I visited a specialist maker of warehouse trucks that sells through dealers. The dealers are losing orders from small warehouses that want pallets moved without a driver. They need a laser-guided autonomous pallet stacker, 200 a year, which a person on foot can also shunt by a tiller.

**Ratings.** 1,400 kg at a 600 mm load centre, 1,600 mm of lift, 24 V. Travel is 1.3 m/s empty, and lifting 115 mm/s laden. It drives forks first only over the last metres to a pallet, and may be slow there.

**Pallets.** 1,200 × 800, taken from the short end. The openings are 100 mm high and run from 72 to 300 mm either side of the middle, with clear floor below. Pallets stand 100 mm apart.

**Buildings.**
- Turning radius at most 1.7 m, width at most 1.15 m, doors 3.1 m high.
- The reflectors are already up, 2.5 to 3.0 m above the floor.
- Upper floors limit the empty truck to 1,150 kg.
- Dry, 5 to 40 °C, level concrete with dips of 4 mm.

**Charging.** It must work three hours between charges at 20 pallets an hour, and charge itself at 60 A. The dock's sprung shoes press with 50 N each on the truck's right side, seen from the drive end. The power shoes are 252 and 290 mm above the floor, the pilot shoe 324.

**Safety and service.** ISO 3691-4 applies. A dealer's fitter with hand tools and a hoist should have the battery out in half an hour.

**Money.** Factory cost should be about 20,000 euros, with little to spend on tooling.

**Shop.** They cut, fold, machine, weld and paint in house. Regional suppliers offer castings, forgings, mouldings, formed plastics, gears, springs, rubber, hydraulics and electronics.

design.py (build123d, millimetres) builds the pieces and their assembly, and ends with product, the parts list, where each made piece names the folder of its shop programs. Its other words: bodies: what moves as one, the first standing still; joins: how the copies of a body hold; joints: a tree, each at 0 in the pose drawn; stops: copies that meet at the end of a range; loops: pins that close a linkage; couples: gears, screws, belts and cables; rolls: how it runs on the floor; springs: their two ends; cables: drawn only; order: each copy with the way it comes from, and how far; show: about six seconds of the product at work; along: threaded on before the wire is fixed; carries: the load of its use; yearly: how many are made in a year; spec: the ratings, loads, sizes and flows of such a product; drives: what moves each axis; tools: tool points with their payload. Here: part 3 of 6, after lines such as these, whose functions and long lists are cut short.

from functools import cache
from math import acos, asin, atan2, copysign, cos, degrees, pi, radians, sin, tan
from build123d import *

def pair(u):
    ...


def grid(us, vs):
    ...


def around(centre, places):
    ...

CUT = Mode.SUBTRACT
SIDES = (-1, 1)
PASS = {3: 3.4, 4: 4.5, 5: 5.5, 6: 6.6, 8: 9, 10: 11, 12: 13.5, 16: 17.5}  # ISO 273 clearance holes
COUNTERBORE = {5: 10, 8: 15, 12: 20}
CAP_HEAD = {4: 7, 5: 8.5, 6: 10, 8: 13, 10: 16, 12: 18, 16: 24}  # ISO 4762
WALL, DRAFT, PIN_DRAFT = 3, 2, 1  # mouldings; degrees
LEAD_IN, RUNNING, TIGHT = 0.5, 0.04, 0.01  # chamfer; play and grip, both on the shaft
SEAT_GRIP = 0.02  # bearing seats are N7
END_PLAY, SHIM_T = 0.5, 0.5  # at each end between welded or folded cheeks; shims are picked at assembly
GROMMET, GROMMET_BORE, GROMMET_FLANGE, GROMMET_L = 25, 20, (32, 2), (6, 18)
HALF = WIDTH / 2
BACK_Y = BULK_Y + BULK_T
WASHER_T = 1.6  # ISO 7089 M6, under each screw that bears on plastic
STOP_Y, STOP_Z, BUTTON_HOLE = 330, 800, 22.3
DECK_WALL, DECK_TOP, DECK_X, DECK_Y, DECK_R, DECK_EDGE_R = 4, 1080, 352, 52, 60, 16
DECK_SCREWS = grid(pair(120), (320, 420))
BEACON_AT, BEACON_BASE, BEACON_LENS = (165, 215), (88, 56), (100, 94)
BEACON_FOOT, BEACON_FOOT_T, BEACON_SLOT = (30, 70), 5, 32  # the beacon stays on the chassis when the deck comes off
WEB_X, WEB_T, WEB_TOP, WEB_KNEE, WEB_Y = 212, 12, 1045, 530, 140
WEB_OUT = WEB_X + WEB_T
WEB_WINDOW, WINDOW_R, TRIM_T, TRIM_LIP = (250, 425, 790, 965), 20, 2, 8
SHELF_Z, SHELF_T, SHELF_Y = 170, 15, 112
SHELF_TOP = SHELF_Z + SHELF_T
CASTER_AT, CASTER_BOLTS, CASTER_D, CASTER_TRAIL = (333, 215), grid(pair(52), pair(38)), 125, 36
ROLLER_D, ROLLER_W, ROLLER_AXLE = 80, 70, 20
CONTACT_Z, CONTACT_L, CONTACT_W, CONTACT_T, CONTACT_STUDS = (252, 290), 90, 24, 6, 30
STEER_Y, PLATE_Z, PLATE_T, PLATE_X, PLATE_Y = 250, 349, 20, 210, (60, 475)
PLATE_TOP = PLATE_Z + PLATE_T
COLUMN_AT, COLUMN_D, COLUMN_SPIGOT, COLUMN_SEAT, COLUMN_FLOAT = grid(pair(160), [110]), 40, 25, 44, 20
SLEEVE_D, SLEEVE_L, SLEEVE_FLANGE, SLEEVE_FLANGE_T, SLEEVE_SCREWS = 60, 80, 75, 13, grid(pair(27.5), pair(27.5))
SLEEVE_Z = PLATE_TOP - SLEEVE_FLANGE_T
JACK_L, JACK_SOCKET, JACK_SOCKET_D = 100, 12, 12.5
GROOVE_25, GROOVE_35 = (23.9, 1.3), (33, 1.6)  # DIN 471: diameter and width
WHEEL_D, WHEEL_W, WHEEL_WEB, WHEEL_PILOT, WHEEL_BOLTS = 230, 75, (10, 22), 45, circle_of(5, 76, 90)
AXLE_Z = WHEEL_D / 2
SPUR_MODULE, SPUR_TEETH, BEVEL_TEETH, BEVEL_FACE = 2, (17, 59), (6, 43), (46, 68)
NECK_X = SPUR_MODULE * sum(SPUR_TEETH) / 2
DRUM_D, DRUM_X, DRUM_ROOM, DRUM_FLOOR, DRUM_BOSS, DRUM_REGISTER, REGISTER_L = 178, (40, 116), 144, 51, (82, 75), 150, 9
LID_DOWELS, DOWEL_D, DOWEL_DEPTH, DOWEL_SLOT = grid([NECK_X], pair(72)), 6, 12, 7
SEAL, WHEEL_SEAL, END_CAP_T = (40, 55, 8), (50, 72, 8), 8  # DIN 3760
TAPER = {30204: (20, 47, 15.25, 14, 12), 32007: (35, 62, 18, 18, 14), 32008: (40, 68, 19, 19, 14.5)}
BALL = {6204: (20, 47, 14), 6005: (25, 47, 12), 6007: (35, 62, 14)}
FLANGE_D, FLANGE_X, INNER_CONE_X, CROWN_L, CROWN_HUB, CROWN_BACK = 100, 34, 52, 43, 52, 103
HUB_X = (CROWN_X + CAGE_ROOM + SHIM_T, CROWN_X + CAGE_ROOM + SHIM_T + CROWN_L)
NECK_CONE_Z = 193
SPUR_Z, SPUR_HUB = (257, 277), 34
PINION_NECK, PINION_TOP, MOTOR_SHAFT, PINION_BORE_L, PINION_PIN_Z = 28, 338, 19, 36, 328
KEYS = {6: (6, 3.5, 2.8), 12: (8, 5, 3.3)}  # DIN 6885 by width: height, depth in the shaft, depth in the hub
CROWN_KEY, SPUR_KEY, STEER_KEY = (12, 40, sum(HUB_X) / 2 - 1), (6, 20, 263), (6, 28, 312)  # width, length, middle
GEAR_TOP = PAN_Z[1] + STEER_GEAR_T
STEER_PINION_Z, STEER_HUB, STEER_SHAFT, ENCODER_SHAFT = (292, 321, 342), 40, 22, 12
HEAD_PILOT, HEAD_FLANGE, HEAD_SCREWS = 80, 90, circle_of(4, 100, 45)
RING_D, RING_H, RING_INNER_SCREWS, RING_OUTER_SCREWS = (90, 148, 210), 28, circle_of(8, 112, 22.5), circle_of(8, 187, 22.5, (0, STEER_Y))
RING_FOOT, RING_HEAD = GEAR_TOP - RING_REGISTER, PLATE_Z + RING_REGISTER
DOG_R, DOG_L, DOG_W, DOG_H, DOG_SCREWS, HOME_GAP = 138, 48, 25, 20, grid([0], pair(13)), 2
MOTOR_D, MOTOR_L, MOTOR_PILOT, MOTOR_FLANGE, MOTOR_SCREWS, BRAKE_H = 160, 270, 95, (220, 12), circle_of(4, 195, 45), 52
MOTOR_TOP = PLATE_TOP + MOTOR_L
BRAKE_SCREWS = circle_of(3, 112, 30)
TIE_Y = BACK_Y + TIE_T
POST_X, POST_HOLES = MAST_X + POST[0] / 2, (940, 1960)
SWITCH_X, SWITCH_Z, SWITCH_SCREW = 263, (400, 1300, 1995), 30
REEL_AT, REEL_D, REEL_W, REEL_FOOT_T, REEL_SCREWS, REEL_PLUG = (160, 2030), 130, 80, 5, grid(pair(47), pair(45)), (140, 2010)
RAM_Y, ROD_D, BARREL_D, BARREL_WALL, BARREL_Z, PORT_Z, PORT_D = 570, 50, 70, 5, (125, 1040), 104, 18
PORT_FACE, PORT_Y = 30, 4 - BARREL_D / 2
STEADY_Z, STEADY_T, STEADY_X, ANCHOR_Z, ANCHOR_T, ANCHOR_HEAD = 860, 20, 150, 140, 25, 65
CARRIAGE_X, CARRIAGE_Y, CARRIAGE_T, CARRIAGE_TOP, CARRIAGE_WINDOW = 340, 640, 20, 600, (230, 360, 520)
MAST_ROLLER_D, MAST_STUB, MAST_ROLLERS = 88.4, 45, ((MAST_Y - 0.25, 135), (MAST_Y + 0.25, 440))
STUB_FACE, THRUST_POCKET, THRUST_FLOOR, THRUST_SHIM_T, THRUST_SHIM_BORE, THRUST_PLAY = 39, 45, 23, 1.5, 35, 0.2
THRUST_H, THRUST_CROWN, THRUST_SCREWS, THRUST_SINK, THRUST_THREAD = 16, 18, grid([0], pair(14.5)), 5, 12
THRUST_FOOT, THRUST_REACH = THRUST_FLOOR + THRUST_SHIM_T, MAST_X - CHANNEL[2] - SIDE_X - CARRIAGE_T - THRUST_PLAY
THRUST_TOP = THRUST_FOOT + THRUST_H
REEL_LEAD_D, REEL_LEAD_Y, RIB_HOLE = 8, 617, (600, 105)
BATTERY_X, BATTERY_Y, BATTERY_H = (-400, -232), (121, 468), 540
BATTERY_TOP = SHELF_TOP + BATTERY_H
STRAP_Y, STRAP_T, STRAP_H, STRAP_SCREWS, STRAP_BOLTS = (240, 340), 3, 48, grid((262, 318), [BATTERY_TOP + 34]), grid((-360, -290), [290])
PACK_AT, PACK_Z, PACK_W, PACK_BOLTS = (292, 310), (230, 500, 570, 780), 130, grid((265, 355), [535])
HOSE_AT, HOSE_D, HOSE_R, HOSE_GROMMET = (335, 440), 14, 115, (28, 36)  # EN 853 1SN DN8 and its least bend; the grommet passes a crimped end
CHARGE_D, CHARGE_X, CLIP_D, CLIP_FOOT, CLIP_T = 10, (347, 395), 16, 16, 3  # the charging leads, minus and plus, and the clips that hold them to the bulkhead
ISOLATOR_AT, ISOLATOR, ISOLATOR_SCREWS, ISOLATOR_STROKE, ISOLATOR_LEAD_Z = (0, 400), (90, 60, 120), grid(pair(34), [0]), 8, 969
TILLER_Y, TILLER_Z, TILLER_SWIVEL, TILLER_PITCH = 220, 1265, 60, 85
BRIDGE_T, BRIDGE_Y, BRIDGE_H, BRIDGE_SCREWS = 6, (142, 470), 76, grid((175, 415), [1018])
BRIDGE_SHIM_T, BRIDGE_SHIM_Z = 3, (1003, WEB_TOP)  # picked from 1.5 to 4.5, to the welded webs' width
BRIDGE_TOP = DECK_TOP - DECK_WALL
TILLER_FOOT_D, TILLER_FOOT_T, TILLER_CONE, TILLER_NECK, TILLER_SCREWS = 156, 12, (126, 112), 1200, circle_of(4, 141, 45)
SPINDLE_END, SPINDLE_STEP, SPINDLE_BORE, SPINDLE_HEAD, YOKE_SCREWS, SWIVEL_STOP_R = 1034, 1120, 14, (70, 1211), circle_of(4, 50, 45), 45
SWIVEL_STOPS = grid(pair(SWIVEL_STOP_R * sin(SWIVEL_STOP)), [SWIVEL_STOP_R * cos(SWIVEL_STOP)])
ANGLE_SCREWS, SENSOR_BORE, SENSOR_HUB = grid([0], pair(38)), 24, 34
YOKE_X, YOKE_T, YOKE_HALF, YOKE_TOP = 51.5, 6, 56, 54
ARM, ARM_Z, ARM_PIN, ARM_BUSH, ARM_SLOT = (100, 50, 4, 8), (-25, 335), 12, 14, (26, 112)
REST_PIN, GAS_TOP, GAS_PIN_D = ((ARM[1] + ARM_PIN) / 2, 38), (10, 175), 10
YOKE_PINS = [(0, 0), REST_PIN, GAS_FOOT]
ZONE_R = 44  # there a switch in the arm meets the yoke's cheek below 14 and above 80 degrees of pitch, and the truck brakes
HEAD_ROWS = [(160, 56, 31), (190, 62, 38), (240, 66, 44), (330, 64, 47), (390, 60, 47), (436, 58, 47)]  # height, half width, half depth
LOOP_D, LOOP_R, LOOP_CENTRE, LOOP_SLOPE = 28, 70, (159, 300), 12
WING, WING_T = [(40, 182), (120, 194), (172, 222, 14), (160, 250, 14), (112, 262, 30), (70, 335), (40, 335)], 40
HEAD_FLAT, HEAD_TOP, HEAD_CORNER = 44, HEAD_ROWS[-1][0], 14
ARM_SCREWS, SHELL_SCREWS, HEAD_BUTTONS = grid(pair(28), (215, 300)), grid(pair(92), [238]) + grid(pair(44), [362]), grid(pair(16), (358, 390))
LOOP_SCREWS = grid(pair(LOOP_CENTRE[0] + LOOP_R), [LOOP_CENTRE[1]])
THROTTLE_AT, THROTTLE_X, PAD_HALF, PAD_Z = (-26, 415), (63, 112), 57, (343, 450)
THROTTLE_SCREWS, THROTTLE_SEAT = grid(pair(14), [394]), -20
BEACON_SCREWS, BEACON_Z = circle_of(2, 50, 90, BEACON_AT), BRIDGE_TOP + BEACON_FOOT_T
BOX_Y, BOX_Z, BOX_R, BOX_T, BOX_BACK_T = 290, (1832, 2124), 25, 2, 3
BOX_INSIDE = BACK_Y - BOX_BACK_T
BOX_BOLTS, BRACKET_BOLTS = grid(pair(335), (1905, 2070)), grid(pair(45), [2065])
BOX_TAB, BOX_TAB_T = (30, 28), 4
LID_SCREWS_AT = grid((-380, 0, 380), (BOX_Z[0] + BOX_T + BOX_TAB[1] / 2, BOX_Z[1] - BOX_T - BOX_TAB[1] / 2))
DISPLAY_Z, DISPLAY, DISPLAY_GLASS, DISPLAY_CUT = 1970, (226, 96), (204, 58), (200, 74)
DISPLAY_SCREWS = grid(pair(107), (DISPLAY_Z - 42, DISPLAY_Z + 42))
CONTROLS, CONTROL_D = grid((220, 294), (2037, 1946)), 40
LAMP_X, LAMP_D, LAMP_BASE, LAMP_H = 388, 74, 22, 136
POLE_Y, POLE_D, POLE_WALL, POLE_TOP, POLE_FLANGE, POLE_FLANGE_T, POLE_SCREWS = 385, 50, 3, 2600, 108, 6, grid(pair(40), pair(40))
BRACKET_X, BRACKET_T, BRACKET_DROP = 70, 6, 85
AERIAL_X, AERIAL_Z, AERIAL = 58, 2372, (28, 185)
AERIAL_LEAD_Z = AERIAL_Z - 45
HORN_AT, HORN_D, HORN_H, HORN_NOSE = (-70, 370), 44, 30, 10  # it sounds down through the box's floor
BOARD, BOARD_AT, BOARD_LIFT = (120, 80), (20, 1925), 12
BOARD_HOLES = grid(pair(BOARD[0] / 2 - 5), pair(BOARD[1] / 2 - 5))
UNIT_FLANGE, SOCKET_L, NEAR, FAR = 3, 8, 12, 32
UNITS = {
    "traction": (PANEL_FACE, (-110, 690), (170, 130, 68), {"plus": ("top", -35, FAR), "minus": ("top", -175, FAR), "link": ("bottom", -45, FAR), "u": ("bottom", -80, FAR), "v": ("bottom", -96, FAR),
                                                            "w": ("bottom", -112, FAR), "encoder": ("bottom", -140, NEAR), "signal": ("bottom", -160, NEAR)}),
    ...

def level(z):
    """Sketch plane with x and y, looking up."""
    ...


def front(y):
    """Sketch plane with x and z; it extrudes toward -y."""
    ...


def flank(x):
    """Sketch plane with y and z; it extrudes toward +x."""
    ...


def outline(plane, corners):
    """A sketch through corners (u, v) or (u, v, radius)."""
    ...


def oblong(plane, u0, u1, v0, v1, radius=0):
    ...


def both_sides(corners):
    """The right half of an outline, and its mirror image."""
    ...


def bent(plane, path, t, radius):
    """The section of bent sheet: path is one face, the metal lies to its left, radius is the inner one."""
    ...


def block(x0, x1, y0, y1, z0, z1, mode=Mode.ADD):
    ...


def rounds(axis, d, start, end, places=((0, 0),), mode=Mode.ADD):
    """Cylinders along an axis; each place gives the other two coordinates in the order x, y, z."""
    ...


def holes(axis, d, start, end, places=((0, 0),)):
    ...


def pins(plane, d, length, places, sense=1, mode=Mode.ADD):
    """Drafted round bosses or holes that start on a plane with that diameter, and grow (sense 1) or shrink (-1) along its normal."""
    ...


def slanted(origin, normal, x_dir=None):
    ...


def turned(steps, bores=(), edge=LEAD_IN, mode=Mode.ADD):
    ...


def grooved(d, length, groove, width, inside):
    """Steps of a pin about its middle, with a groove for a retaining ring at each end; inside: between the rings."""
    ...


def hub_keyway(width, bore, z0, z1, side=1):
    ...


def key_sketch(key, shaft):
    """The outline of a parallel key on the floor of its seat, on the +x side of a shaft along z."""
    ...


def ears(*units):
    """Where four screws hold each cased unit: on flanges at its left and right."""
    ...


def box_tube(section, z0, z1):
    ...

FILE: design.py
# ---------------------------------------------------------------- tiller

def make_tiller_bridge():
    out, low, under = WEB_X - BRIDGE_SHIM_T, BRIDGE_TOP - BRIDGE_H, BRIDGE_TOP - BRIDGE_T
    with BuildPart() as bridge:
        extrude(bent(front(BRIDGE_Y[1]), [(out, low), (out, BRIDGE_TOP), (-out, BRIDGE_TOP), (-out, low)], BRIDGE_T, 8), BRIDGE_Y[1] - BRIDGE_Y[0])
        holes("z", 40, under, BRIDGE_TOP, [(0, TILLER_Y)])
        holes("z", GROMMET, under, BRIDGE_TOP, [BEACON_AT])
        holes("z", 6, under, BRIDGE_TOP, around((0, TILLER_Y), TILLER_SCREWS) + DECK_SCREWS)
        holes("z", 5, under, BRIDGE_TOP, BEACON_SCREWS)
        holes("z", CONTROL_D + 2, under, BRIDGE_TOP, [ISOLATOR_AT])
        holes("z", PASS[5], under, BRIDGE_TOP, around(ISOLATOR_AT, ISOLATOR_SCREWS))
        holes("z", 4, under, BRIDGE_TOP, around((0, TILLER_Y), ANGLE_SCREWS))
        holes("x", 8, -out, out, BRIDGE_SCREWS)
    return bridge.part


def make_bridge_shim():
    """It drops in between web and bridge, over the started screws."""
    (first, z), (last, _), (low, high) = *BRIDGE_SCREWS, BRIDGE_SHIM_Z
    with BuildPart() as shim:
        extrude(oblong(flank(0), first - 20, last + 20, low, high, 3), BRIDGE_SHIM_T)
        with BuildSketch(flank(0)) as slots:
            for y in (first, last):
                SlotCenterPoint((y, low), (y, z), PASS[8])
        extrude(slots.sketch, BRIDGE_SHIM_T, mode=CUT)
    return shim.part


def make_beacon_foot():
    with BuildPart() as foot:
        extrude(oblong(level(BRIDGE_TOP), *pair(BEACON_FOOT[0] / 2), *pair(BEACON_FOOT[1] / 2), 4), BEACON_FOOT_T)
        holes("z", 16, BRIDGE_TOP, BEACON_Z)
        holes("z", PASS[5], BRIDGE_TOP, BEACON_Z, around((-BEACON_AT[0], -BEACON_AT[1]), BEACON_SCREWS))
    return foot.part


def make_tiller_housing():
    seat, width = BALL[6005][1] - SEAT_GRIP, BALL[6005][2]
    low, shoulder, top = BRIDGE_TOP, BRIDGE_TOP + TILLER_FOOT_T, TILLER_NECK
    skin = [(TILLER_FOOT_D / 2, low), (TILLER_FOOT_D / 2, shoulder - 2), (TILLER_FOOT_D / 2 - 2, shoulder), (TILLER_CONE[0] / 2, shoulder), (TILLER_CONE[1] / 2, top - 3), (TILLER_CONE[1] / 2 - 3, top)]
    with BuildPart() as housing:
        revolve(outline(Plane.XZ, [(0, low), *skin, (0, top)]), Axis.Z)
        turned([(seat, low, low + width), (seat - 6, low + width, top - width), (seat, top - width, top)], edge=0, mode=CUT)
        chamfer([e for e in housing.edges().filter_by(GeomType.CIRCLE) if abs(2 * e.radius - seat) < TIGHT and round(e.center().Z) in (low, top)], LEAD_IN)
        holes("z", PASS[6], low, shoulder, TILLER_SCREWS)
        holes("z", 8, top - 21, top, SWIVEL_STOPS)
    return housing.part

def make_tiller_spindle():
    shaft, (head, top) = BALL[6005][0] + TIGHT, SPINDLE_HEAD
    with BuildPart() as spindle:
        turned([(SENSOR_BORE - RUNNING, SPINDLE_END, BRIDGE_TOP - 6), (shaft, BRIDGE_TOP - 6, BRIDGE_TOP - 1.4), (GROOVE_25[0], BRIDGE_TOP - 1.4, BRIDGE_TOP - 0.1), (shaft, BRIDGE_TOP - 0.1, TILLER_NECK),
                (31, TILLER_NECK, TILLER_NECK + 1), (head, TILLER_NECK + 1, top)], [(SPINDLE_BORE, SPINDLE_END, SPINDLE_STEP), (SPINDLE_BORE + 2, SPINDLE_STEP, top)], edge=0)
        chamfer([e for e in spindle.edges().filter_by(GeomType.CIRCLE) if e.radius > SPINDLE_BORE / 2 + 2 and round(e.center().Z) in (SPINDLE_END, top)], LEAD_IN)
        holes("z", 6, TILLER_NECK + 1, top, YOKE_SCREWS)
    return spindle.part


YOKE_Z = SPINDLE_HEAD[1] - TILLER_Z


def make_tiller_yoke():
    out = YOKE_X + YOKE_T
    cheek = [(-YOKE_HALF, YOKE_Z - 1), (YOKE_HALF, YOKE_Z - 1), (YOKE_HALF, -10, 30), (REST_PIN[0] + 14, YOKE_TOP, 14), (0, YOKE_TOP, 30), (-YOKE_HALF, -6, 30)]
    with BuildPart() as yoke:
        extrude(bent(front(YOKE_HALF), [(-out, YOKE_TOP + 1), (-out, YOKE_Z), (out, YOKE_Z), (out, YOKE_TOP + 1)], YOKE_T, 8), 2 * YOKE_HALF)
        extrude(outline(flank(0), cheek), out + 1, both=True, mode=Mode.INTERSECT)
        holes("x", ARM_PIN, -out, out, YOKE_PINS)
        holes("z", GROMMET, YOKE_Z, YOKE_Z + YOKE_T)
        holes("z", PASS[6], YOKE_Z, YOKE_Z + YOKE_T, YOKE_SCREWS)
        holes("z", PASS[8], YOKE_Z, YOKE_Z + YOKE_T, [(0, SWIVEL_STOP_R)])
    return yoke.part


def make_tiller_arm():
    with BuildPart() as arm:
        box_tube(ARM, *ARM_Z)
        extrude(oblong(front(0), -ARM_SLOT[0], ARM_SLOT[0], 2 * ARM_Z[0], ARM_SLOT[1], 8), ARM[1], mode=CUT)
        holes("x", ARM_BUSH, -ARM[0], ARM[0])
        holes("x", GAS_PIN_D, -ARM[0], ARM[0], [GAS_TOP])
        holes("x", 12, -ARM[0], 0, [(0, ZONE_R)])
        holes("y", 4, 0, ARM[1], ARM_SCREWS)
    return arm.part


def make_tiller_pin():
    """One is the arm's pivot, two are its stops."""
    inside = 2 * (YOKE_X + YOKE_T + END_PLAY)
    with BuildPart() as pin:
        turned(grooved(ARM_PIN - RUNNING, inside + 9, 9, 1.15, inside), edge=0.4)
    return pin.part


def make_gas_spring_spacer():
    with BuildPart() as spacer:
        end = ARM[0] / 2 - ARM[2] - 0.3
        turned([(16, 5.2, end)], [(GAS_PIN_D + 0.2, 5.2, end)], edge=0)
    return spacer.part


def shell_plane(y):
    """Sketch plane in a head shell; it extrudes away from the seam."""
    return slanted((0, y, 0), (0, 1, 0), (-1, 0, 0))


@cache
def head_form(inset):
    """One shell of the tiller head as a solid, that far inside its skin: body, two wings and two loops. The seam is at y = 0."""
    (cx, cz), slope, lean = LOOP_CENTRE, radians(LOOP_SLOPE), tan(radians(DRAFT))
    upper, lower = ((cx + LOOP_R * sin(slope), cz + side * LOOP_R * cos(slope)) for side in (1, -1))
    run = lambda point, x, side: (x, point[1] + side * (point[0] - x) * tan(slope))
    with BuildPart(mode=Mode.PRIVATE) as grip:
        with BuildSketch(shell_plane(0)):
            add(outline(Plane.XY, [(-x, *rest) for x, *rest in WING]))
            if inset:
                offset(amount=-inset)
        extrude(amount=WING_T / 2 - inset, taper=DRAFT)
        fillet(grip.faces().sort_by(Axis.Y)[-1].edges().filter_by(lambda e: e.center().X > WING[0][0] + WALL + 1), 8 - inset)
        with BuildLine(Plane.XZ) as loop:
            Line(run(upper, 48, 1), upper)
            ThreePointArc(upper, (cx + LOOP_R, cz), lower)
            Line(lower, run(lower, 140, -1))
        with BuildSketch(Plane(origin=loop.wire() @ 0, z_dir=loop.wire() % 0)):
            Circle(LOOP_D / 2 - inset)
        sweep(path=loop.wire())
        split(bisect_by=Plane.XZ, keep=Keep.BOTTOM)
    with BuildPart() as form:
        loft([outline(level(z), both_sides([(x - inset + 5 * lean, -5), (x - inset - (y - inset) * lean, y - inset, HEAD_CORNER - inset)])) for z, x, y in HEAD_ROWS])
        for origin, normal in (((0, 0, HEAD_TOP - inset), (0, lean, 1)), ((0, 0, HEAD_ROWS[0][0] + inset), (0, lean, -1)), ((0, HEAD_FLAT - inset, 0), (0, 1, 0)), ((0, 0, 0), (0, -1, 0))):
            split(bisect_by=slanted(origin, normal), keep=Keep.BOTTOM)
        add([grip.part, mirror(grip.part, Plane.YZ, mode=Mode.PRIVATE)])
    return form.part


def head_room(rear):
    """What the mould's core leaves free: the inside less its bosses, and the notches in the wall."""
    w, d, low = ARM[0] / 2 + 0.3, ARM[1] / 2 + 0.2, HEAD_ROWS[0][0]
    with BuildPart() as room:
        add(head_form(WALL))
        extrude(outline(level(low - 1), both_sides([(w + 0.5, 0), (w, d, ARM[3])])), WALL + 4)
        with BuildPart():
            rounds("z", 12.4, HEAD_TOP - WALL - 1, HEAD_TOP + 1)
            split(bisect_by=Plane.XZ, keep=Keep.BOTTOM)
        pins(shell_plane(0), 11 if rear else 7, HEAD_FLAT, SHELL_SCREWS + LOOP_SCREWS, mode=CUT)
        if rear:
            pins(shell_plane(ARM[1] / 2), 13, HEAD_FLAT, ARM_SCREWS, mode=CUT)
            rounds("y", 12.4, HEAD_FLAT - WALL - 1, HEAD_FLAT, HEAD_BUTTONS)
        else:
            (y, z), half = THROTTLE_AT, 4.3
            pins(shell_plane(-THROTTLE_SEAT), 7, HEAD_FLAT, THROTTLE_SCREWS, mode=CUT)
            pins(shell_plane(0), 3, WING_T / 2 - WALL, SHELL_SCREWS, -1)
            pins(shell_plane(0), 3, LOOP_D / 2 - WALL - 0.2, LOOP_SCREWS, -1)
            pins(shell_plane(-THROTTLE_SEAT), 3, HEAD_FLAT + THROTTLE_SEAT - WALL, THROTTLE_SCREWS, -1)
            extrude(outline(flank(0), [(0, z - half - 0.6), (half - y, z - half, 4), (half - y, z + half, 4), (0, z + half + 0.6)]), THROTTLE_X[0], both=True)
    return room.part


def head_wells(rear):
    """The rear shell's screws sit at the bottom of these; in the front shell they core out the two long bosses, under the pad."""
    with BuildPart() as wells:
        if rear:
            for y, hole, well, places in ((0, 3.9, 7.2, SHELL_SCREWS + LOOP_SCREWS), (ARM[1] / 2, PASS[4], 8, ARM_SCREWS)):
                pins(shell_plane(y), hole, WALL, places)
                pins(shell_plane(y + WALL), well, HEAD_FLAT, places)
        else:
            pins(shell_plane(WING_T / 2), 4, HEAD_FLAT, SHELL_SCREWS[2:])
    return wells.part


def make_head_rear():
    with BuildPart() as shell:
        add(head_form(0))
        add(head_room(True), mode=CUT)
        add(head_wells(True), mode=CUT)
    return shell.part


def make_head_front():
    with BuildPart() as shell:
        add(head_form(0))
        add(head_room(False), mode=CUT)
        add(head_wells(False), mode=CUT)
    return shell.part


# ---------------------------------------------------------------- overhead box and pole

def box_outline(y, inset):
    return oblong(front(y), inset - HALF, HALF - inset, BOX_Z[0] + inset, BOX_Z[1] - inset, BOX_R - inset)


def make_box_shell():
    (low, high), seam = BOX_Z, 0.2
    with BuildPart() as shell:
        path = [(100 + seam, low), (HALF, low), (HALF, high), (-HALF, high), (-HALF, low), (100 - seam, low)]
        extrude(bent(front(BACK_Y), path, BOX_T, BOX_R - BOX_T), BACK_Y - BOX_Y - BOX_T)
        holes("z", BUTTON_HOLE, high - BOX_T, high, grid(pair(LAMP_X), [POLE_Y]))
        holes("z", BUTTON_HOLE, low, low + BOX_T, [HORN_AT])
        holes("z", GROMMET, high - BOX_T, high, [(0, POLE_Y)])
        holes("z", PASS[6], high - BOX_T, high, around((0, POLE_Y), POLE_SCREWS))
        for x in range(-300, -120, 20):  # the computer breathes through these
            extrude(oblong(level(low), x - 3, x + 3, POLE_Y, POLE_Y + 70, 2), BOX_T, mode=CUT)
    return shell.part


def make_box_back():
    with BuildPart() as back:
        extrude(box_outline(BACK_Y, BOX_T), BOX_BACK_T)
        holes("y", PASS[8], BOX_INSIDE, BACK_Y, BOX_BOLTS + BRACKET_BOLTS)
        holes("y", GROMMET, BOX_INSIDE, BACK_Y, grid(pair(POST_X), POST_HOLES[1:]) + [REEL_PLUG])
        holes("y", PASS[4], BOX_INSIDE, BACK_Y, ears("computer") + ears("safety"))
        holes("y", 4.2, BOX_INSIDE, BACK_Y, around(BOARD_AT, BOARD_HOLES))
    return back.part


def make_box_tab():
    width, leg = BOX_TAB
    with BuildPart() as tab:
        extrude(bent(flank(0), [(0, leg / 2), (0, -leg / 2), (leg, -leg / 2)], BOX_TAB_T, BOX_TAB_T), width / 2, both=True)
        holes("y", 4, 0, BOX_TAB_T)
    return tab.part


def make_box_front():
    back = BOX_Y + BOX_T
    with BuildPart() as lid:
        extrude(box_outline(back, 0), BOX_T)
        extrude(oblong(front(back), *pair(DISPLAY_CUT[0] / 2), DISPLAY_Z - DISPLAY_CUT[1] / 2, DISPLAY_Z + DISPLAY_CUT[1] / 2, 3), BOX_T, mode=CUT)
        holes("y", BUTTON_HOLE, BOX_Y, back, CONTROLS)
        holes("y", PASS[4], BOX_Y, back, LID_SCREWS_AT)
        holes("y", PASS[3], BOX_Y, back, DISPLAY_SCREWS)
    return lid.part


def make_pole_bracket():
    """It ties the pole through the box to the mast."""
    top = BOX_Z[1] - BOX_T
    with BuildPart() as bracket:
        extrude(bent(flank(0), [(BOX_INSIDE, top - BRACKET_DROP), (BOX_INSIDE, top), (POLE_Y - POLE_FLANGE / 2, top)], BRACKET_T, BRACKET_T), BRACKET_X, both=True)
        holes("y", PASS[8], BOX_INSIDE - BRACKET_T, BOX_INSIDE, BRACKET_BOLTS)
        holes("z", GROMMET, top - BRACKET_T, top, [(0, POLE_Y)])
        holes("z", 6, top - BRACKET_T, top, around((0, POLE_Y), POLE_SCREWS))
    return bracket.part


POLE_FOOT = BOX_Z[1] + POLE_FLANGE_T


def make_pole():
    with BuildPart() as pole:
        turned([(POLE_D, POLE_FOOT, POLE_TOP)], [(POLE_D - 2 * POLE_WALL, POLE_FOOT, POLE_TOP)], edge=0)
        holes("x", 12, 0, POLE_D, [(0, AERIAL_LEAD_Z)])
    return pole.part


def make_pole_flange():
    with BuildPart() as flange:
        extrude(oblong(level(0), *pair(POLE_FLANGE / 2), *pair(POLE_FLANGE / 2), 10), POLE_FLANGE_T)
        holes("z", 30, 0, POLE_FLANGE_T)
        holes("z", PASS[6], 0, POLE_FLANGE_T, POLE_SCREWS)
    return flange.part


def make_aerial_tab():
    with BuildPart() as tab:
        extrude(outline(level(AERIAL_Z), [(0, -17), (AERIAL_X + 18, -17, 16), (AERIAL_X + 18, 17, 16), (0, 17)]), BOX_TAB_T)
        holes("z", POLE_D, AERIAL_Z, AERIAL_Z + BOX_TAB_T)
        holes("z", 12.5, AERIAL_Z, AERIAL_Z + BOX_TAB_T, [(AERIAL_X, 0)])
    return tab.part


BOARD_T = 1.6


def make_output_board():
    with BuildPart() as board:
        extrude(oblong(level(0), *pair(BOARD[0] / 2), *pair(BOARD[1] / 2)), BOARD_T)
        holes("z", 3.2, 0, BOARD_T, BOARD_HOLES)
    return board.part


# ---------------------------------------------------------------- standard parts

# Screws in metal are set with medium thread-locker, and the gear case's lid on anaerobic flange sealant
STANDARD = {
    "Axle set screw": "ISO4026 M6x25", "Rocker set screw": "ISO4026 M4x10", "Caster bolt": "ISO4762 M10x20", "Guard bolt": "ISO4017 M10x20", "Scanner screw": "ISO4762 M5x10", "Hat screw": "ISO4762 M5x8",
    "Cowl screw": "ISO7380 M5x8", "Pod screw": "ISO4762 M6x12", "Contact screw": "ISO4762 M6x10", "Pod washer": "ISO7089 M6", "Sleeve screw": "ISO4762 M8x45", "Saddle screw": "ISO4017 M10x25",
    "Jack screw": f"ISO4017 M12x{JACK_L}", "Jack nut": "ISO4032 M12", "Guide washer": "ISO7089 M16",
    "Guide bolt": "ISO4017 M16x35", "Column bolt": "ISO4017 M10x20", "Shaft bolt": "ISO4017 M10x20", "Wheel bolt": "ISO4017 M10x25", "Cover screw": "ISO4762 M6x22",
    "Retainer screw": "ISO7380 M5x12", "Lid screw": "ISO4762 M8x30", "Lid dowel": f"ISO2338 {DOWEL_D}x24", "Inner ring screw": "ISO4762 M8x30",
    "Outer ring screw": "ISO4762 M8x25", "Dog screw": "ISO4762 M8x25", "Steering stop": "ISO4762 M16x20", "Motor screw": "ISO4762 M8x25",
    "Brake screw": "ISO4762 M6x65", "Speed sensor screw": "ISO4762 M4x10", "Gear head screw": "ISO4762 M6x25", "Encoder set screw": "ISO4026 M6x12", "Home switch nut": "ISO4035 M12x1",
    "Mast bolt": "ISO4017 M12x25", "Mast head bolt": "ISO4017 M10x30", "Ram set screw": "ISO4026 M8x25", "Gland screw": "ISO4762 M8x40", "Piston screw": "ISO4762 M12x30",
    "Crosshead set screw": "ISO4026 M8x10", "Anchor nut": "ISO4032 M16", "Anchor lock nut": "ISO4035 M16", "Switch screw": "ISO4762 M4x12", "Height encoder screw": "ISO4762 M4x12",
    "Camera screw": "ISO4762 M5x16", "Clamp screw": "ISO4762 M5x20", "Tip sensor nut": "ISO4035 M12x1", "Pack bolt": "ISO4762 M10x140", "Strap screw": "ISO4017 M8x16", "Panel screw": "ISO4762 M6x20",
    "Panel washer": "ISO7089 M6", "Clip screw": "ISO4762 M5x10",
    "Controller screw": "ISO4762 M5x10", "Bridge screw": "ISO4762 M8x25", "Bridge washer": "ISO7089 M8", "Housing screw": "ISO7380 M6x20", "Angle sensor screw": "ISO4762 M4x8", "Yoke screw": "ISO7380 M6x16",
    "Swivel stop": "ISO4762 M8x16", "Swivel dog": "ISO4762 M8x16", "Swivel dog nut": "ISO4032 M8", "Tiller switch nut": "ISO4035 M12x1", "Wing set screw": "ISO4026 M4x10",
    "Gas spring pin": "ISO2338 10x100", "Tiller pin clip": "DIN6799 9",
    "Head screw": "ISO4762 M4x8", "Shell screw": "TAPPING 3.5x13", "Head button nut": "ISO4035 M12x1", "Cover washer": "ISO7089 M6", "Hood screw": "ISO7380 M6x12", "Beacon screw": "ISO4762 M5x16",
    "Box bolt": "ISO4762 M8x16", "Bracket bolt": "ISO4762 M8x20", "Box unit screw": "ISO4762 M4x16", "Board standoff": "STANDOFF M3x12", "Board screw": "ISO7045 M3x6",
    "Box front screw": "ISO7380 M4x6", "Display screw": "ISO7380 M3x10", "Display nut": "ISO4032 M3", "Pole screw": "ISO4762 M6x16", "Hub set screw": "ISO4026 M4x5", "Aerial nut": "ISO4035 M12x1",
    "Cap screw": "ISO4762 M8x35", "Screen screw": "ISO7380 M6x16", "Reel screw": "ISO4762 M6x16", "Hub screw": "ISO4762 M5x12", "Isolator screw": "ISO4762 M5x16",
    "Side roller screw": "ISO4762 M5x20", "Switch magnet": "MAGNET 20x5", "Cover O-ring": "ORING 146x2.5", "Piston O-ring": "ORING 17x2.5"}
HEX_KEY = {3: 2, 4: 2.5, 5: 3, 6: 4, 8: 5, 10: 6, 12: 8}
NUT_H = {3: 2.4, 8: 6.8, 12: 10.8, 16: 14.8}
WASHER = {6: (12, 6.4, WASHER_T), 8: (16, 8.4, WASHER_T), 16: (30, 17, 3)}  # outside, bore, thickness
BUTTON_HEAD = {3: (5.6, 1.65), 4: (7.6, 2.2), 5: (9.5, 2.75), 6: (10.5, 3.3)}
HEXAGON = {3: (5.5, 2), 8: (13, 5.3), 10: (16, 6.4), 12: (18, 7.5), 16: (24, 10)}  # across flats, height of a bolt's head


def hexagon(flats, z0, z1, mode=Mode.ADD):
    with BuildSketch(level(z0)) as sketch:
        RegularPolygon(flats / 2, 6, major_radius=False)
    extrude(sketch.sketch, z1 - z0, mode=mode)


def ring(outside, bore, z0, z1, edge=LEAD_IN):
    turned([(outside, z0, z1)], [(bore, z0, z1)], edge)


@cache
def make_standard(designation):
    kind, size = designation.split()
    d, length = ([float(v) for v in size.lstrip("M").split("x")] + [0])[:2]
    with BuildPart() as part:
        if kind in ("ISO4762", "ISO4017", "ISO7380", "ISO7045", "ISO4026"):
            turned([(d, -length, 0)], edge=0)
            chamfer(part.edges().sort_by(Axis.Z)[0], min(0.12 * d, 0.6))
        if kind == "ISO4762":
            turned([(CAP_HEAD[d], 0, d)], edge=0)
            hexagon(0.8 * d, 0.45 * d, d, CUT)
        elif kind == "ISO4017":
            hexagon(HEXAGON[d][0], 0, HEXAGON[d][1])
        elif kind in ("ISO7380", "ISO7045"):
            head, high = BUTTON_HEAD[d][0], BUTTON_HEAD[d][1] if kind == "ISO7380" else 0.8 * d
            revolve(outline(Plane.XZ, [(0, 0), (head / 2, 0), (head / 2, 0.3 * high), (0.25 * head, high), (0, high)]), Axis.Z)
            hexagon(HEX_KEY[d], 0.4 * high, high, CUT)
        elif kind == "TAPPING":
            revolve(outline(Plane.XZ, [(0, -length), (0.35, -length), (d / 2, 2.8 - length), (d / 2, 0), (3.3, 0), (3.3, 1.7), (2.25, 2.9), (0, 2.9)]), Axis.Z)
        elif kind == "ISO4026":
            hexagon(d / 2, -d / 2, 0, CUT)
        elif kind in ("ISO4032", "ISO4035"):
            high = NUT_H[d] if kind == "ISO4032" else d / 2
            hexagon(HEXAGON[d][0], 0, high)
            holes("z", d, 0, high)
        elif kind == "ISO2338":
            turned([(d, 0, length)], edge=0.1 * d)
        elif kind == "ISO7089":
            ring(*WASHER[d][:2], 0, WASHER[d][2], 0)
        elif kind == "DIN6799":
            ring(18.5, d, 0, 1.1, 0)
            block(0, 18.5, -0.42 * d, 0.42 * d, 0, 1.1, CUT)
        elif kind == "STANDOFF":
            ring(4.2, d, 0, length, 0)
        elif kind == "MAGNET":
            rounds("z", d, 0, length)
        elif kind == "ORING":
            Torus((d + length) / 2, length / 2)
    return part.part


def standard(name):
    return make_standard(STANDARD[name])


@cache
def make_ball_ring(number, outer):
    bore, outside, width = BALL[number]
    track = bore + 0.32 * (outside - bore)
    with BuildPart() as race:
        ring(outside, track + 0.3, 0, width) if outer else ring(track, bore, 0, width)
    return race.part


@cache
def make_taper_ring(number, outer):
    """z = 0 is the cone's back face; the cup's back face is at the bearing's width."""
    bore, outside, width, cone, cup = TAPER[number]
    track = lambda z: outside / 2 - 3 - 0.24 * z
    corners = ([(track(width - cup) + 0.1, width - cup), (outside / 2 - 0.6, width - cup), (outside / 2, width - cup + 0.6), (outside / 2, width - 1), (outside / 2 - 1, width), (track(width) + 0.1, width)]
               if outer else [(bore / 2 + 1, 0), (track(0), 0), (track(cone), cone), (bore / 2 + 0.6, cone), (bore / 2, cone - 0.6), (bore / 2, 1)])
    with BuildPart() as race:
        revolve(outline(Plane.XZ, corners), Axis.Z)
    return race.part


@cache
def make_plain_ring(bore, outside, length, flange=None):
    """A seal or a bush; a flange (diameter, thickness) lies under z = 0."""
    with BuildPart() as bush:
        turned(([(flange[0], -flange[1], 0)] if flange else []) + [(outside, 0, length)], [(bore, -flange[1] if flange else 0, length)], 0.25)
    return bush.part


@cache
def make_circlip(groove, width):
    """DIN 471."""
    thick = width - 0.1
    with BuildPart() as clip:
        ring(1.3 * groove + 1, groove, 0, thick, 0)
        block(0, groove, -1.5, 1.5, 0, thick, CUT)
    return clip.part


def make_bore_circlip(groove, width):
    """DIN 472."""
    thick = width - 0.15
    with BuildPart() as clip:
        ring(groove, 0.84 * groove, 0, thick, 0)
        block(0, groove, -6, 6, 0, thick, CUT)
    return clip.part


def make_shim(bore, outside, thick=SHIM_T):
    """DIN 988."""
    with BuildPart() as shim:
        ring(outside - 0.1, bore + 0.1, 0, thick, 0)
    return shim.part


def make_spring_pin(d, length):
    """ISO 8752, as it sits in its hole."""
    with BuildPart() as pin:
        ring(d + 0.06, 0.6 * d, 0, length, 0.3)
        block(0, d, -0.2, 0.2, 0, length, CUT)
    return pin.part


def make_oil_plug():
    """DIN 908, on its copper ring."""
    with BuildPart() as plug:
        turned([(10, -8, 0), (14, 0, 4)])
        hexagon(5, -1, 4, CUT)
    return plug.part


def make_breather_plug():
    with BuildPart() as plug:
        turned([(10, -8, 0), (13, 0, 12)])
        hexagon(13, 0, 5)
        holes("z", 3, -8, 9)
        holes("x", 2, -7, 7, [(0, 8)])
    return plug.part


def make_level_plug():
    """DIN 906: it seals in its taper thread, which is drawn straight"""
    with BuildPart() as plug:
        turned([(10, -8, 0)])
        hexagon(5, -4, 0, CUT)
    return plug.part


def make_end_cap():
    outside = TAPER[32007][1] + 0.3
    with BuildPart() as cap:
        turned([(outside, 0, END_CAP_T)])
        holes("z", outside - 6, 0, END_CAP_T - 2)
    return cap.part


def make_guide_band(bore, outside, groove):
    """Guide tape, cut from the roll and laid in its groove."""
    _, low, high = groove
    with BuildPart() as band:
        ring(outside, bore, low + 0.1, high - 0.1, 0)
        block(-1.5, 1.5, -outside, 0, low, high, CUT)
    return band.part


def make_key(key, shaft):
    with BuildPart() as bar:
        extrude(key_sketch(key, shaft), KEYS[key[0]][0])
    return bar.part


# ---------------------------------------------------------------- bought units: wheels and drives

def make_load_roller():
    seat, width = BALL[6204][1] - SEAT_GRIP, BALL[6204][2]
    half = ROLLER_W / 2
    with BuildPart() as roller:
        turned([(ROLLER_D, -half, half)], [(seat, -half, width - half), (seat - 7, width - half, half - width), (seat, half - width, half)], 0.8)
    return roller.part


CASTER_PLATE_T, CASTER_RACE_Z = 8, 153


def make_caster_plate():
    with BuildPart() as plate:
        extrude(oblong(level(SHELF_Z - CASTER_PLATE_T), -65, 65, -50, 50, 10), CASTER_PLATE_T)
        rounds("z", 84, CASTER_RACE_Z, SHELF_Z)
        rounds("z", 30, CASTER_RACE_Z - 10, SHELF_Z)
        holes("z", PASS[10], 0, SHELF_Z, CASTER_BOLTS)
    return plate.part


def make_caster_fork():
    axle, top = CASTER_D / 2, CASTER_RACE_Z - 0.1
    with BuildPart() as fork:
        extrude(outline(flank(0), [(-28, top - 10), (CASTER_TRAIL - 14, axle - 18, 14), (CASTER_TRAIL + 20, axle - 18, 14), (CASTER_TRAIL + 4, top - 10)]), 32, both=True)
        block(-25.5, 25.5, -CASTER_D, CASTER_D, 0, top - 10, CUT)
        ring(86, 30.1, top - 10, top)
        rounds("x", 20, -36, 36, [(CASTER_TRAIL, axle)])
    return fork.part


def make_caster_wheel():
    with BuildPart() as wheel:
        turned([(CASTER_D, -25, 25)], [(20.1, -25, 25)], 2)
    return wheel.part


RIM_D = WHEEL_D - 44


def make_drive_tyre():
    with BuildPart() as tyre:
        revolve(outline(Plane.XZ, [(RIM_D / 2, -WHEEL_W / 2), (WHEEL_D / 2, -WHEEL_W / 2, 5), (WHEEL_D / 2, WHEEL_W / 2, 5), (RIM_D / 2, WHEEL_W / 2)]), Axis.Z)
    return tyre.part


def make_drive_rim():
    half = WHEEL_W / 2
    with BuildPart() as rim:
        turned([(RIM_D, -half, half)], [(RIM_D - 20, -half, WHEEL_WEB[0]), (WHEEL_PILOT, *WHEEL_WEB), (RIM_D - 20, WHEEL_WEB[1], half)])
        holes("z", PASS[10], -half, half, WHEEL_BOLTS)
    return rim.part


BEVEL_SLOPE = BEVEL_TEETH[0] / BEVEL_TEETH[1]


def make_crown_wheel():
    """Its teeth are drawn as their pitch cone"""
    (inner, outer), bore, hub, back = BEVEL_FACE, TAPER[32008][0] / 2, CROWN_HUB / 2, CROWN_BACK
    (start, end), boss = HUB_X, DRUM_BOSS[1] + 3
    cone = lambda r: (r, NECK_X + r * BEVEL_SLOPE + 0.3)
    with BuildPart() as crown:
        revolve(outline(Plane.XZ, [(bore + 0.5, start), (hub, start), (hub, boss), (hub + 8, boss), (hub + 8, back - 12), (inner, back - 12), cone(inner), cone(outer),
                                   (outer, back - 4), (outer - 4, back), (hub, back), (hub, end), (bore, end), (bore, start + 0.5)]), Axis.Z)
        for side in SIDES:
            hub_keyway(CROWN_KEY[0], 2 * bore, start, end, side)
    return crown.part


def make_bevel_pinion():
    """A shim on its shoulder sets the mounting distance. Its teeth are drawn as their pitch cone"""
    shaft, shoulder, top = TAPER[30204][0] + TIGHT, NECK_CONE_Z - SHIM_T, SPUR_Z[1] - 0.5
    (low, high), cone = (AXLE_Z + r for r in BEVEL_FACE), [(r * BEVEL_SLOPE, AXLE_Z + r) for r in BEVEL_FACE]
    with BuildPart() as pinion:
        revolve(outline(Plane.XZ, [(0, low), *cone, (cone[1][0], high + 2), (14, high + 4), (14, shoulder), (shaft / 2, shoulder), (shaft / 2, top - 1), (shaft / 2 - 1, top), (0, top)]), Axis.Z)
        holes("z", 10, top - 20, top)
        extrude(key_sketch(SPUR_KEY, TAPER[30204][0]), shaft / 2, mode=CUT)
    return pinion.part


def make_slewing_inner():
    top = RING_FOOT + RING_H
    with BuildPart() as race:
        ring(RING_D[1] - RUNNING, RING_D[0], RING_FOOT, top)
        holes("z", PASS[8], RING_FOOT, top, RING_INNER_SCREWS)
        holes("z", COUNTERBORE[8], top - 9, top, RING_INNER_SCREWS)
    return race.part


def make_slewing_outer():
    with BuildPart() as race:
        ring(RING_D[2] - RUNNING, RING_D[1] + 0.1, RING_HEAD - RING_H, RING_HEAD)
        holes("z", 8, RING_HEAD - RING_H, RING_HEAD, around((0, -STEER_Y), RING_OUTER_SCREWS))
    return race.part


def make_guide_sleeve():
    """A linear ball bearing with a square pilot flange, size LMKP 40. Its ball tracks are drawn as one bore"""
    with BuildPart() as sleeve:
        extrude(oblong(level(PLATE_TOP), *pair(SLEEVE_FLANGE / 2), *pair(SLEEVE_FLANGE / 2), 6), SLEEVE_FLANGE_T)
        turned([(SLEEVE_D - RUNNING, SLEEVE_Z, SLEEVE_Z + SLEEVE_L)])
        holes("z", COLUMN_D + RUNNING, SLEEVE_Z, SLEEVE_Z + SLEEVE_L)
        holes("z", PASS[8], PLATE_TOP, PLATE_TOP + SLEEVE_FLANGE_T, SLEEVE_SCREWS)
    return sleeve.part


ROTOR_CORE = (98, PLATE_TOP + 50, MOTOR_TOP - 45)
PHASE_X, PHASE_Y, PHASE_Z = [UNITS["traction"][3][phase][1] for phase in "uvw"], -48, 510
BRAKE_TOP = MOTOR_TOP + BRAKE_H
SPEED_SENSOR_SCREWS, SPEED_SENSOR_H, SPEED_PLUGS = grid(pair(34), [0]), 30, grid(pair(UNITS["io"][3]["speed"][1]), [0])


def make_traction_motor():
    flange, (core, core_low, core_high) = PLATE_TOP + MOTOR_FLANGE[1], ROTOR_CORE
    with BuildPart() as motor:
        turned([(MOTOR_PILOT - RUNNING, PLATE_TOP - 5, PLATE_TOP), (MOTOR_FLANGE[0], PLATE_TOP, flange), (MOTOR_D - 8, flange, MOTOR_TOP - 22), (MOTOR_D, MOTOR_TOP - 22, MOTOR_TOP)],
               [(25.1, PLATE_TOP - 5, core_low - 0.2), (core + 0.8, core_low - 0.2, core_high + 0.2), (25.1, core_high + 0.2, MOTOR_TOP)])
        with Locations((0, 0, (flange + MOTOR_TOP) / 2)), PolarLocations(MOTOR_D / 2 - 2, 18, 10):
            Box(12, 5, MOTOR_L - 90)
        extrude(oblong(level(PHASE_Z - 35), PHASE_X[2] - 14, -60, PHASE_Y + SOCKET_L, 40, 6), 70)
        rounds("y", 14, PHASE_Y, 0, grid(PHASE_X, [PHASE_Z]))
        holes("z", core + 0.8, core_low, core_high)
        holes("z", PASS[8], PLATE_TOP, flange, MOTOR_SCREWS)
        holes("z", 6, MOTOR_TOP - 17, MOTOR_TOP, BRAKE_SCREWS)
    return motor.part


def make_traction_rotor():
    core, low, high = ROTOR_CORE
    with BuildPart() as rotor:
        turned([(MOTOR_SHAFT, PINION_TOP - PINION_BORE_L + 2, PINION_TOP), (25, PINION_TOP, low), (core, low, high), (25, high, MOTOR_TOP), (20, MOTOR_TOP, BRAKE_TOP + 8)])
        holes("x", 6, -MOTOR_SHAFT, MOTOR_SHAFT, [(0, PINION_PIN_Z)])
    return rotor.part


def make_brake_body():
    with BuildPart() as brake:
        turned([(128, MOTOR_TOP, BRAKE_TOP)], [(40, MOTOR_TOP, MOTOR_TOP + 5), (98, MOTOR_TOP + 5, MOTOR_TOP + 13.4), (30, MOTOR_TOP + 13.4, BRAKE_TOP)])
        rounds("y", 14, 55, 64 + SOCKET_L, [(0, BRAKE_TOP - 20)])
        holes("z", PASS[6], MOTOR_TOP, BRAKE_TOP, BRAKE_SCREWS)
        holes("z", 4, BRAKE_TOP - 10, BRAKE_TOP, SPEED_SENSOR_SCREWS)
    return brake.part


def make_brake_disc():
    with BuildPart() as lining:
        ring(96, 20, MOTOR_TOP + 5.2, MOTOR_TOP + 13.2)
    return lining.part


def make_speed_sensor():
    top = BRAKE_TOP + SPEED_SENSOR_H
    with BuildPart() as sensor:
        turned([(80, BRAKE_TOP, BRAKE_TOP + 3), (56, BRAKE_TOP + 3, top)])
        rounds("z", 14, top, top + SOCKET_L, SPEED_PLUGS)
        holes("z", 23, BRAKE_TOP, BRAKE_TOP + 9.5)
        holes("z", PASS[4], BRAKE_TOP, BRAKE_TOP + 3, SPEED_SENSOR_SCREWS)
    return sensor.part


HEAD_FLANGE_T, SERVO_TOP, ANGLE_ENCODER_TOP = 10, 630, 435
SERVO_PLUGS = {"u": (-16, -8), "v": (0, -8), "w": (16, -8), "encoder": (0, 14)}


def head_flange(bore):
    extrude(oblong(level(PLATE_TOP), *pair(HEAD_FLANGE / 2), *pair(HEAD_FLANGE / 2), 8), HEAD_FLANGE_T)
    turned([(HEAD_PILOT - RUNNING, STEER_PINION_Z[2] + 2, PLATE_TOP)])
    holes("z", PASS[6], PLATE_TOP, PLATE_TOP + HEAD_FLANGE_T, HEAD_SCREWS)
    holes("z", bore + 0.1, STEER_PINION_Z[2], PLATE_TOP + 30)


def make_steering_motor():
    gears, cap = PLATE_TOP + 105, SERVO_TOP - 30
    with BuildPart() as motor:
        turned([(HEAD_PILOT, PLATE_TOP + 1, gears), (56, gears, SERVO_TOP)], edge=2)
        rounds("z", 13, SERVO_TOP, SERVO_TOP + SOCKET_L, SERVO_PLUGS.values())
        extrude(oblong(level(gears), -30, 30, -30, 30, 8), cap - gears)
        head_flange(30)
    return motor.part


def make_steering_shaft():
    low, shoulder = STEER_PINION_Z[0] + 0.5, STEER_PINION_Z[2]
    with BuildPart() as shaft:
        turned([(STEER_SHAFT, low, shoulder), (30, shoulder, PLATE_TOP + 29.9)])
        holes("z", 10, low, low + 20)
        extrude(key_sketch(STEER_KEY, STEER_SHAFT), STEER_SHAFT / 2, mode=CUT)
    return shaft.part


def make_angle_encoder():
    with BuildPart() as encoder:
        turned([(58, PLATE_TOP + 1, ANGLE_ENCODER_TOP), (14, ANGLE_ENCODER_TOP, ANGLE_ENCODER_TOP + SOCKET_L)], edge=2)
        head_flange(16)
    return encoder.part


def make_encoder_shaft():
    low, _, shoulder = STEER_PINION_Z
    with BuildPart() as shaft:
        turned([(ENCODER_SHAFT - RUNNING, low + 8, shoulder), (16, shoulder, PLATE_TOP + 29.9)])
        block(ENCODER_SHAFT / 2 - 1, ENCODER_SHAFT, -5, 5, low, shoulder - 3, CUT)
    return shaft.part

BARREL_SENSOR_L, HOME_FACE = 50, GEAR_TOP + DOG_H + HOME_GAP


def make_barrel_sensor():
    """M12 x 1, its face at z = 0."""
    with BuildPart() as sensor:
        turned([(12, 0, BARREL_SENSOR_L - 8), (10, BARREL_SENSOR_L - 8, BARREL_SENSOR_L)])
    return sensor.part


# ---------------------------------------------------------------- bought units: lift and supply

def make_mast_roller_stub():
    with BuildPart() as stub:
        turned([(MAST_STUB - RUNNING, -CARRIAGE_T, 0), (59, 0, STUB_FACE)], [(0, -CARRIAGE_T, THRUST_FLOOR), (THRUST_POCKET, THRUST_FLOOR, STUB_FACE)], edge=1)
        holes("z", 5, THRUST_FLOOR - THRUST_THREAD, THRUST_FLOOR, THRUST_SCREWS)
    return stub.part


def make_side_roller():
    """It runs on the channel's web. Two screws hold its housing and keep its axle level. The roller's crown is drawn as a boss"""
    with BuildPart() as roller:
        turned([(THRUST_POCKET - RUNNING, THRUST_FOOT, THRUST_TOP), (THRUST_CROWN, THRUST_TOP, THRUST_REACH)])
        holes("z", PASS[5], THRUST_FOOT, THRUST_TOP, THRUST_SCREWS)
        holes("z", COUNTERBORE[5], THRUST_TOP - THRUST_SINK, THRUST_TOP, THRUST_SCREWS)
    return roller.part


def make_mast_roller():
    with BuildPart() as roller:
        ring(MAST_ROLLER_D, 59.1, 9, STUB_FACE, 2)
    return roller.part


def make_chain_anchor():
    with BuildPart() as anchor:
        turned([(16, -48, 20)])
        extrude(outline(flank(0), both_sides([(11, 20), (11, ANCHOR_HEAD, 8)])), 13, both=True)
        for x in pair(5):
            block(x - 2.2, x + 2.2, -11, 11, ANCHOR_HEAD - 22, ANCHOR_HEAD, CUT)
        rounds("x", 5, -15, 15, [(0, ANCHOR_HEAD - 10)])
    return anchor.part


FITTING_L, FITTING_THREAD, HOSE_END_L = 39, 12, 45
ELBOW = (RAM_Y + PORT_Y - FITTING_L - HOSE_AT[1], 22)  # from its corner to the port, and to the hose's nut


def make_burst_valve():
    with BuildPart() as valve:
        turned([(PORT_D, -FITTING_THREAD, 0), (23, 0, FITTING_L)])
        hexagon(24, 0, 12)
        holes("z", 8, -FITTING_THREAD, FITTING_L)
        holes("z", PORT_D, FITTING_L - FITTING_THREAD - 2, FITTING_L)
    return valve.part


def make_hose_elbow():
    """Its stud is screwed into the port at z = 0 and locked at any angle; the hose leaves along x."""
    long, short = ELBOW
    with BuildPart() as elbow:
        turned([(PORT_D, -FITTING_THREAD, 0), (17, 0, long)])
        hexagon(22, 0, 8)
        block(-10, short, -10, 10, long - 10, long + 10)
        rounds("x", PORT_D, short, short + 10, [(0, long)])
        holes("z", 8, -FITTING_THREAD, long + 4)
        holes("x", 8, 0, short + 10, [(0, long)])
    return elbow.part


def make_hose_end():
    """Swivel nut and ferrule, crimped on the hose."""
    with BuildPart() as end:
        hexagon(22, 0, 15)
        turned([(19, 15, HOSE_END_L)])
        holes("z", PORT_D, 0, 10)
        holes("z", 8, 0, HOSE_END_L)
    return end.part


def make_breather():
    with BuildPart() as breather:
        turned([(5, -4, 0), (6, 0, 10)], edge=0)
        hexagon(8, 0, 3)
        holes("z", 2, -4, 10)
    return breather.part


VALVE_X, VALVE_END, PUMP_STUDS, PUMP_STUD_Y, HOSE_PORT_Y = 328, 195, grid((277, 307), [740]), PACK_AT[1] - 68, HOSE_AT[1] - ELBOW[0]


def make_pump_unit():
    _, low, high, top = PACK_Z
    y, z = PACK_AT[1], (low + high) / 2
    with BuildPart() as manifold:
        rounds("z", 114, high, top, [PACK_AT])
        fillet(manifold.edges().sort_by(Axis.Z)[-1], 12)
        rounds("y", 14, PUMP_STUD_Y, y, PUMP_STUDS)
        block(WEB_OUT, WEB_OUT + PACK_W, y - 60, y + 60, low, high)
        rounds("y", 38, VALVE_END + SOCKET_L, y - 60, [(VALVE_X, z)])
        rounds("y", 14, VALVE_END, y - 60, [(VALVE_X, z)])
        rounds("y", 24, y - 90, y - 60, [(PACK_AT[0] - 30, z)])
        rounds("y", 30, y + 60, HOSE_PORT_Y, [(HOSE_AT[0], z)])
        holes("y", PORT_D, HOSE_PORT_Y - FITTING_THREAD - 2, HOSE_PORT_Y, [(HOSE_AT[0], z)])
        holes("x", PASS[10], WEB_OUT, WEB_OUT + PACK_W, PACK_BOLTS)
    return manifold.part


def make_oil_tank():
    x, y = PACK_AT
    with BuildPart() as tank:
        extrude(oblong(level(PACK_Z[0]), x - 58, x + 66, y - 75, y + 75, 20), PACK_Z[1] - PACK_Z[0])
        rounds("y", 36, y - 100, y - 75, [(x, PACK_Z[1] - 35)])
    return tank.part


BATTERY_PLUG_H, BATTERY_POLES, BATTERY_DATA = 28, grid((-300, -335), [150]), (-255, 370)


def make_battery():
    (right, y), (left, _) = BATTERY_POLES
    with BuildPart() as battery:
        extrude(oblong(level(SHELF_TOP), *BATTERY_X, *BATTERY_Y, 8), BATTERY_H)
        extrude(oblong(level(BATTERY_TOP), left - 18, right + 18, y - 13, y + 13, 4), BATTERY_PLUG_H)
        rounds("z", 14, BATTERY_TOP, BATTERY_TOP + SOCKET_L, [BATTERY_DATA])
        holes("z", 8, BATTERY_TOP - 16, BATTERY_TOP, STRAP_BOLTS)
    return battery.part


TERMINAL_L = 16


def make_contact_terminal():
    with BuildPart() as terminal:
        turned([(6, 0.5 - CONTACT_T, 0), (12, 0, TERMINAL_L)])
    return terminal.part


def socket(unit, name):
    """Where a lead leaves that socket."""
    wall, (_, z), (_, h, depth), sockets = UNITS[unit]
    side, x, where = sockets[name]
    return (x, wall - depth - copysign(SOCKET_L, depth), where) if side == "face" else (x, wall - where, z + (h / 2 + SOCKET_L) * (1 if side == "top" else -1))


def make_cased_unit(unit):
    wall, (x, z), (w, h, depth), sockets = UNITS[unit]
    flange = copysign(UNIT_FLANGE, depth)
    with BuildPart() as case:
        extrude(oblong(front(wall), x - w / 2 - 14, x + w / 2 + 14, z - h / 2, z + h / 2, 3), flange)
        extrude(oblong(front(wall), x - w / 2, x + w / 2, z - h / 2, z + h / 2, 3), depth)
        holes("y", PASS[4 if wall == BOX_INSIDE else 5], wall - flange, wall, ears(unit))
        for name, (side, *_) in sockets.items():
            sx, sy, sz = socket(unit, name)
            rounds("y", 13, sy, wall - depth, [(sx, sz)]) if side == "face" else rounds("z", 13, z, sz, [(sx, sy)])
    return case.part


STEERING_TAP, CONVERTER_TAP, CHARGE_TAP = socket("contactor", "steering"), socket("cutout", "converter"), socket("cutout", "charge")
TAP_FUSE_H, TAP_THREAD = 16, 9


def make_line_contactor():
    x, y, z = STEERING_TAP
    with BuildPart() as contactor:
        add(make_cased_unit("contactor"))
        holes("z", 6, z - TAP_THREAD, z, [(x, y)])
    return contactor.part


def make_safety_contactor():
    """Both fused taps are on its inlet."""
    with BuildPart() as contactor:
        add(make_cased_unit("cutout"))
        holes("z", 6, CONVERTER_TAP[2] - TAP_THREAD, CONVERTER_TAP[2], [CONVERTER_TAP[:2]])
        holes("y", 6, CHARGE_TAP[1] - TAP_THREAD, CHARGE_TAP[1], [CHARGE_TAP[::2]])
    return contactor.part


def make_edge_trim():
    """Cut a little long, it springs into a web's window; its lips lie on both faces."""
    y0, y1, z0, z1 = WEB_WINDOW
    window = lambda x, grow: oblong(flank(x), y0 - grow, y1 + grow, z0 - grow, z1 + grow, WINDOW_R + grow)
    with BuildPart() as trim:
        for x in (-TRIM_T, WEB_T):
            extrude(window(x, TRIM_LIP), TRIM_T)
        extrude(window(0, 0.2), WEB_T)
        extrude(window(-TRIM_T, -TRIM_T), WEB_T + 2 * TRIM_T, mode=CUT)
    return trim.part


def make_cable_clip():
    """y = 0 is the wall; the lead runs along z."""
    lead_at = [(0, -CLIP_D / 2)]
    with BuildPart() as clip:
        rounds("z", CLIP_D, -6, 6, lead_at)
        block(-2, CLIP_FOOT + 6, -CLIP_T, 0, -6, 6)
        holes("z", CHARGE_D, -6, 6, lead_at)
        holes("y", PASS[5], -CLIP_T, 0, [(CLIP_FOOT, 0)])
    return clip.part


def make_tap_fuse():
    """It is screwed onto the terminal, so that the thin lead is protected from its start."""
    with BuildPart() as fuse:
        turned([(6, -7, 0), (18, 0, TAP_FUSE_H)])
    return fuse.part


ISOLATOR_TOP = BRIDGE_TOP - BRIDGE_T
ISOLATOR_POLES, ISOLATOR_CATCH = [(x, ISOLATOR_AT[1] - ISOLATOR[1] / 2 - SOCKET_L, ISOLATOR_LEAD_Z) for x in pair(22)], ISOLATOR_TOP - 15


def make_isolator_body():
    w, d, h = ISOLATOR
    with BuildPart() as body:
        extrude(oblong(level(ISOLATOR_TOP - h), *pair(w / 2), *pair(d / 2), 6), h)
        rounds("y", 16, -d / 2 - SOCKET_L, 0, [(x, z) for x, _, z in ISOLATOR_POLES])
        holes("z", 10.1, ISOLATOR_CATCH, ISOLATOR_TOP)
        holes("z", 20.1, ISOLATOR_CATCH - 10 - ISOLATOR_STROKE, ISOLATOR_CATCH)
        holes("z", 5, ISOLATOR_TOP - 12, ISOLATOR_TOP, ISOLATOR_SCREWS)
    return body.part


def make_isolator_knob():
    """Struck, it parts the battery from everything and stays down; pulled up, it switches the truck on."""
    under = DECK_TOP + ISOLATOR_STROKE + 4
    with BuildPart() as knob:
        turned([(20, ISOLATOR_CATCH - 10, ISOLATOR_CATCH), (10, ISOLATOR_CATCH, under), (CONTROL_D, under, under + 16)], edge=0)
        fillet(knob.edges().sort_by(Axis.Z)[-1], 9)
    return knob.part


REEL_Y, REEL_MOUTH = TIE_Y + REEL_D / 2, REEL_AT[1] - REEL_D / 2


def make_cable_reel():
    """Its spring keeps the carriage's lead taut; drum and slip rings lie in the case."""
    x, z = REEL_AT
    with BuildPart() as reel:
        extrude(oblong(front(TIE_Y + REEL_FOOT_T), x - REEL_W / 2 - 14, x + REEL_W / 2 + 14, z - 55, z + 55, 4), REEL_FOOT_T)
        block(x - REEL_W / 2, x + REEL_W / 2, TIE_Y, REEL_Y, z - 40, z + 40)
        rounds("x", REEL_D - 2, x - REEL_W / 2, x + REEL_W / 2, [(REEL_Y, z)])
        rounds("z", 20, REEL_MOUTH, z, [(x, REEL_LEAD_Y)])
        rounds("y", 19, TIE_Y - SOCKET_L, TIE_Y, [REEL_PLUG])
        holes("y", PASS[6], TIE_Y, TIE_Y + REEL_FOOT_T, around(REEL_AT, REEL_SCREWS))
    return reel.part


SWITCH_H, SWITCH_MID = 36, TIE_Y + 16


def make_mast_switch():
    with BuildPart() as switch:
        block(-10, 10, TIE_Y, TIE_Y + 6, -SWITCH_SCREW - 7, SWITCH_SCREW + 7)
        block(-10, 10, TIE_Y, TIE_Y + 32, -SWITCH_H / 2, SWITCH_H / 2)
        rounds("z", 9, -SWITCH_H / 2 - 6, SWITCH_H / 2 + 6, [(0, SWITCH_MID + 5)])
        holes("y", PASS[4], TIE_Y, TIE_Y + 6, grid([0], pair(SWITCH_SCREW)))
    return switch.part
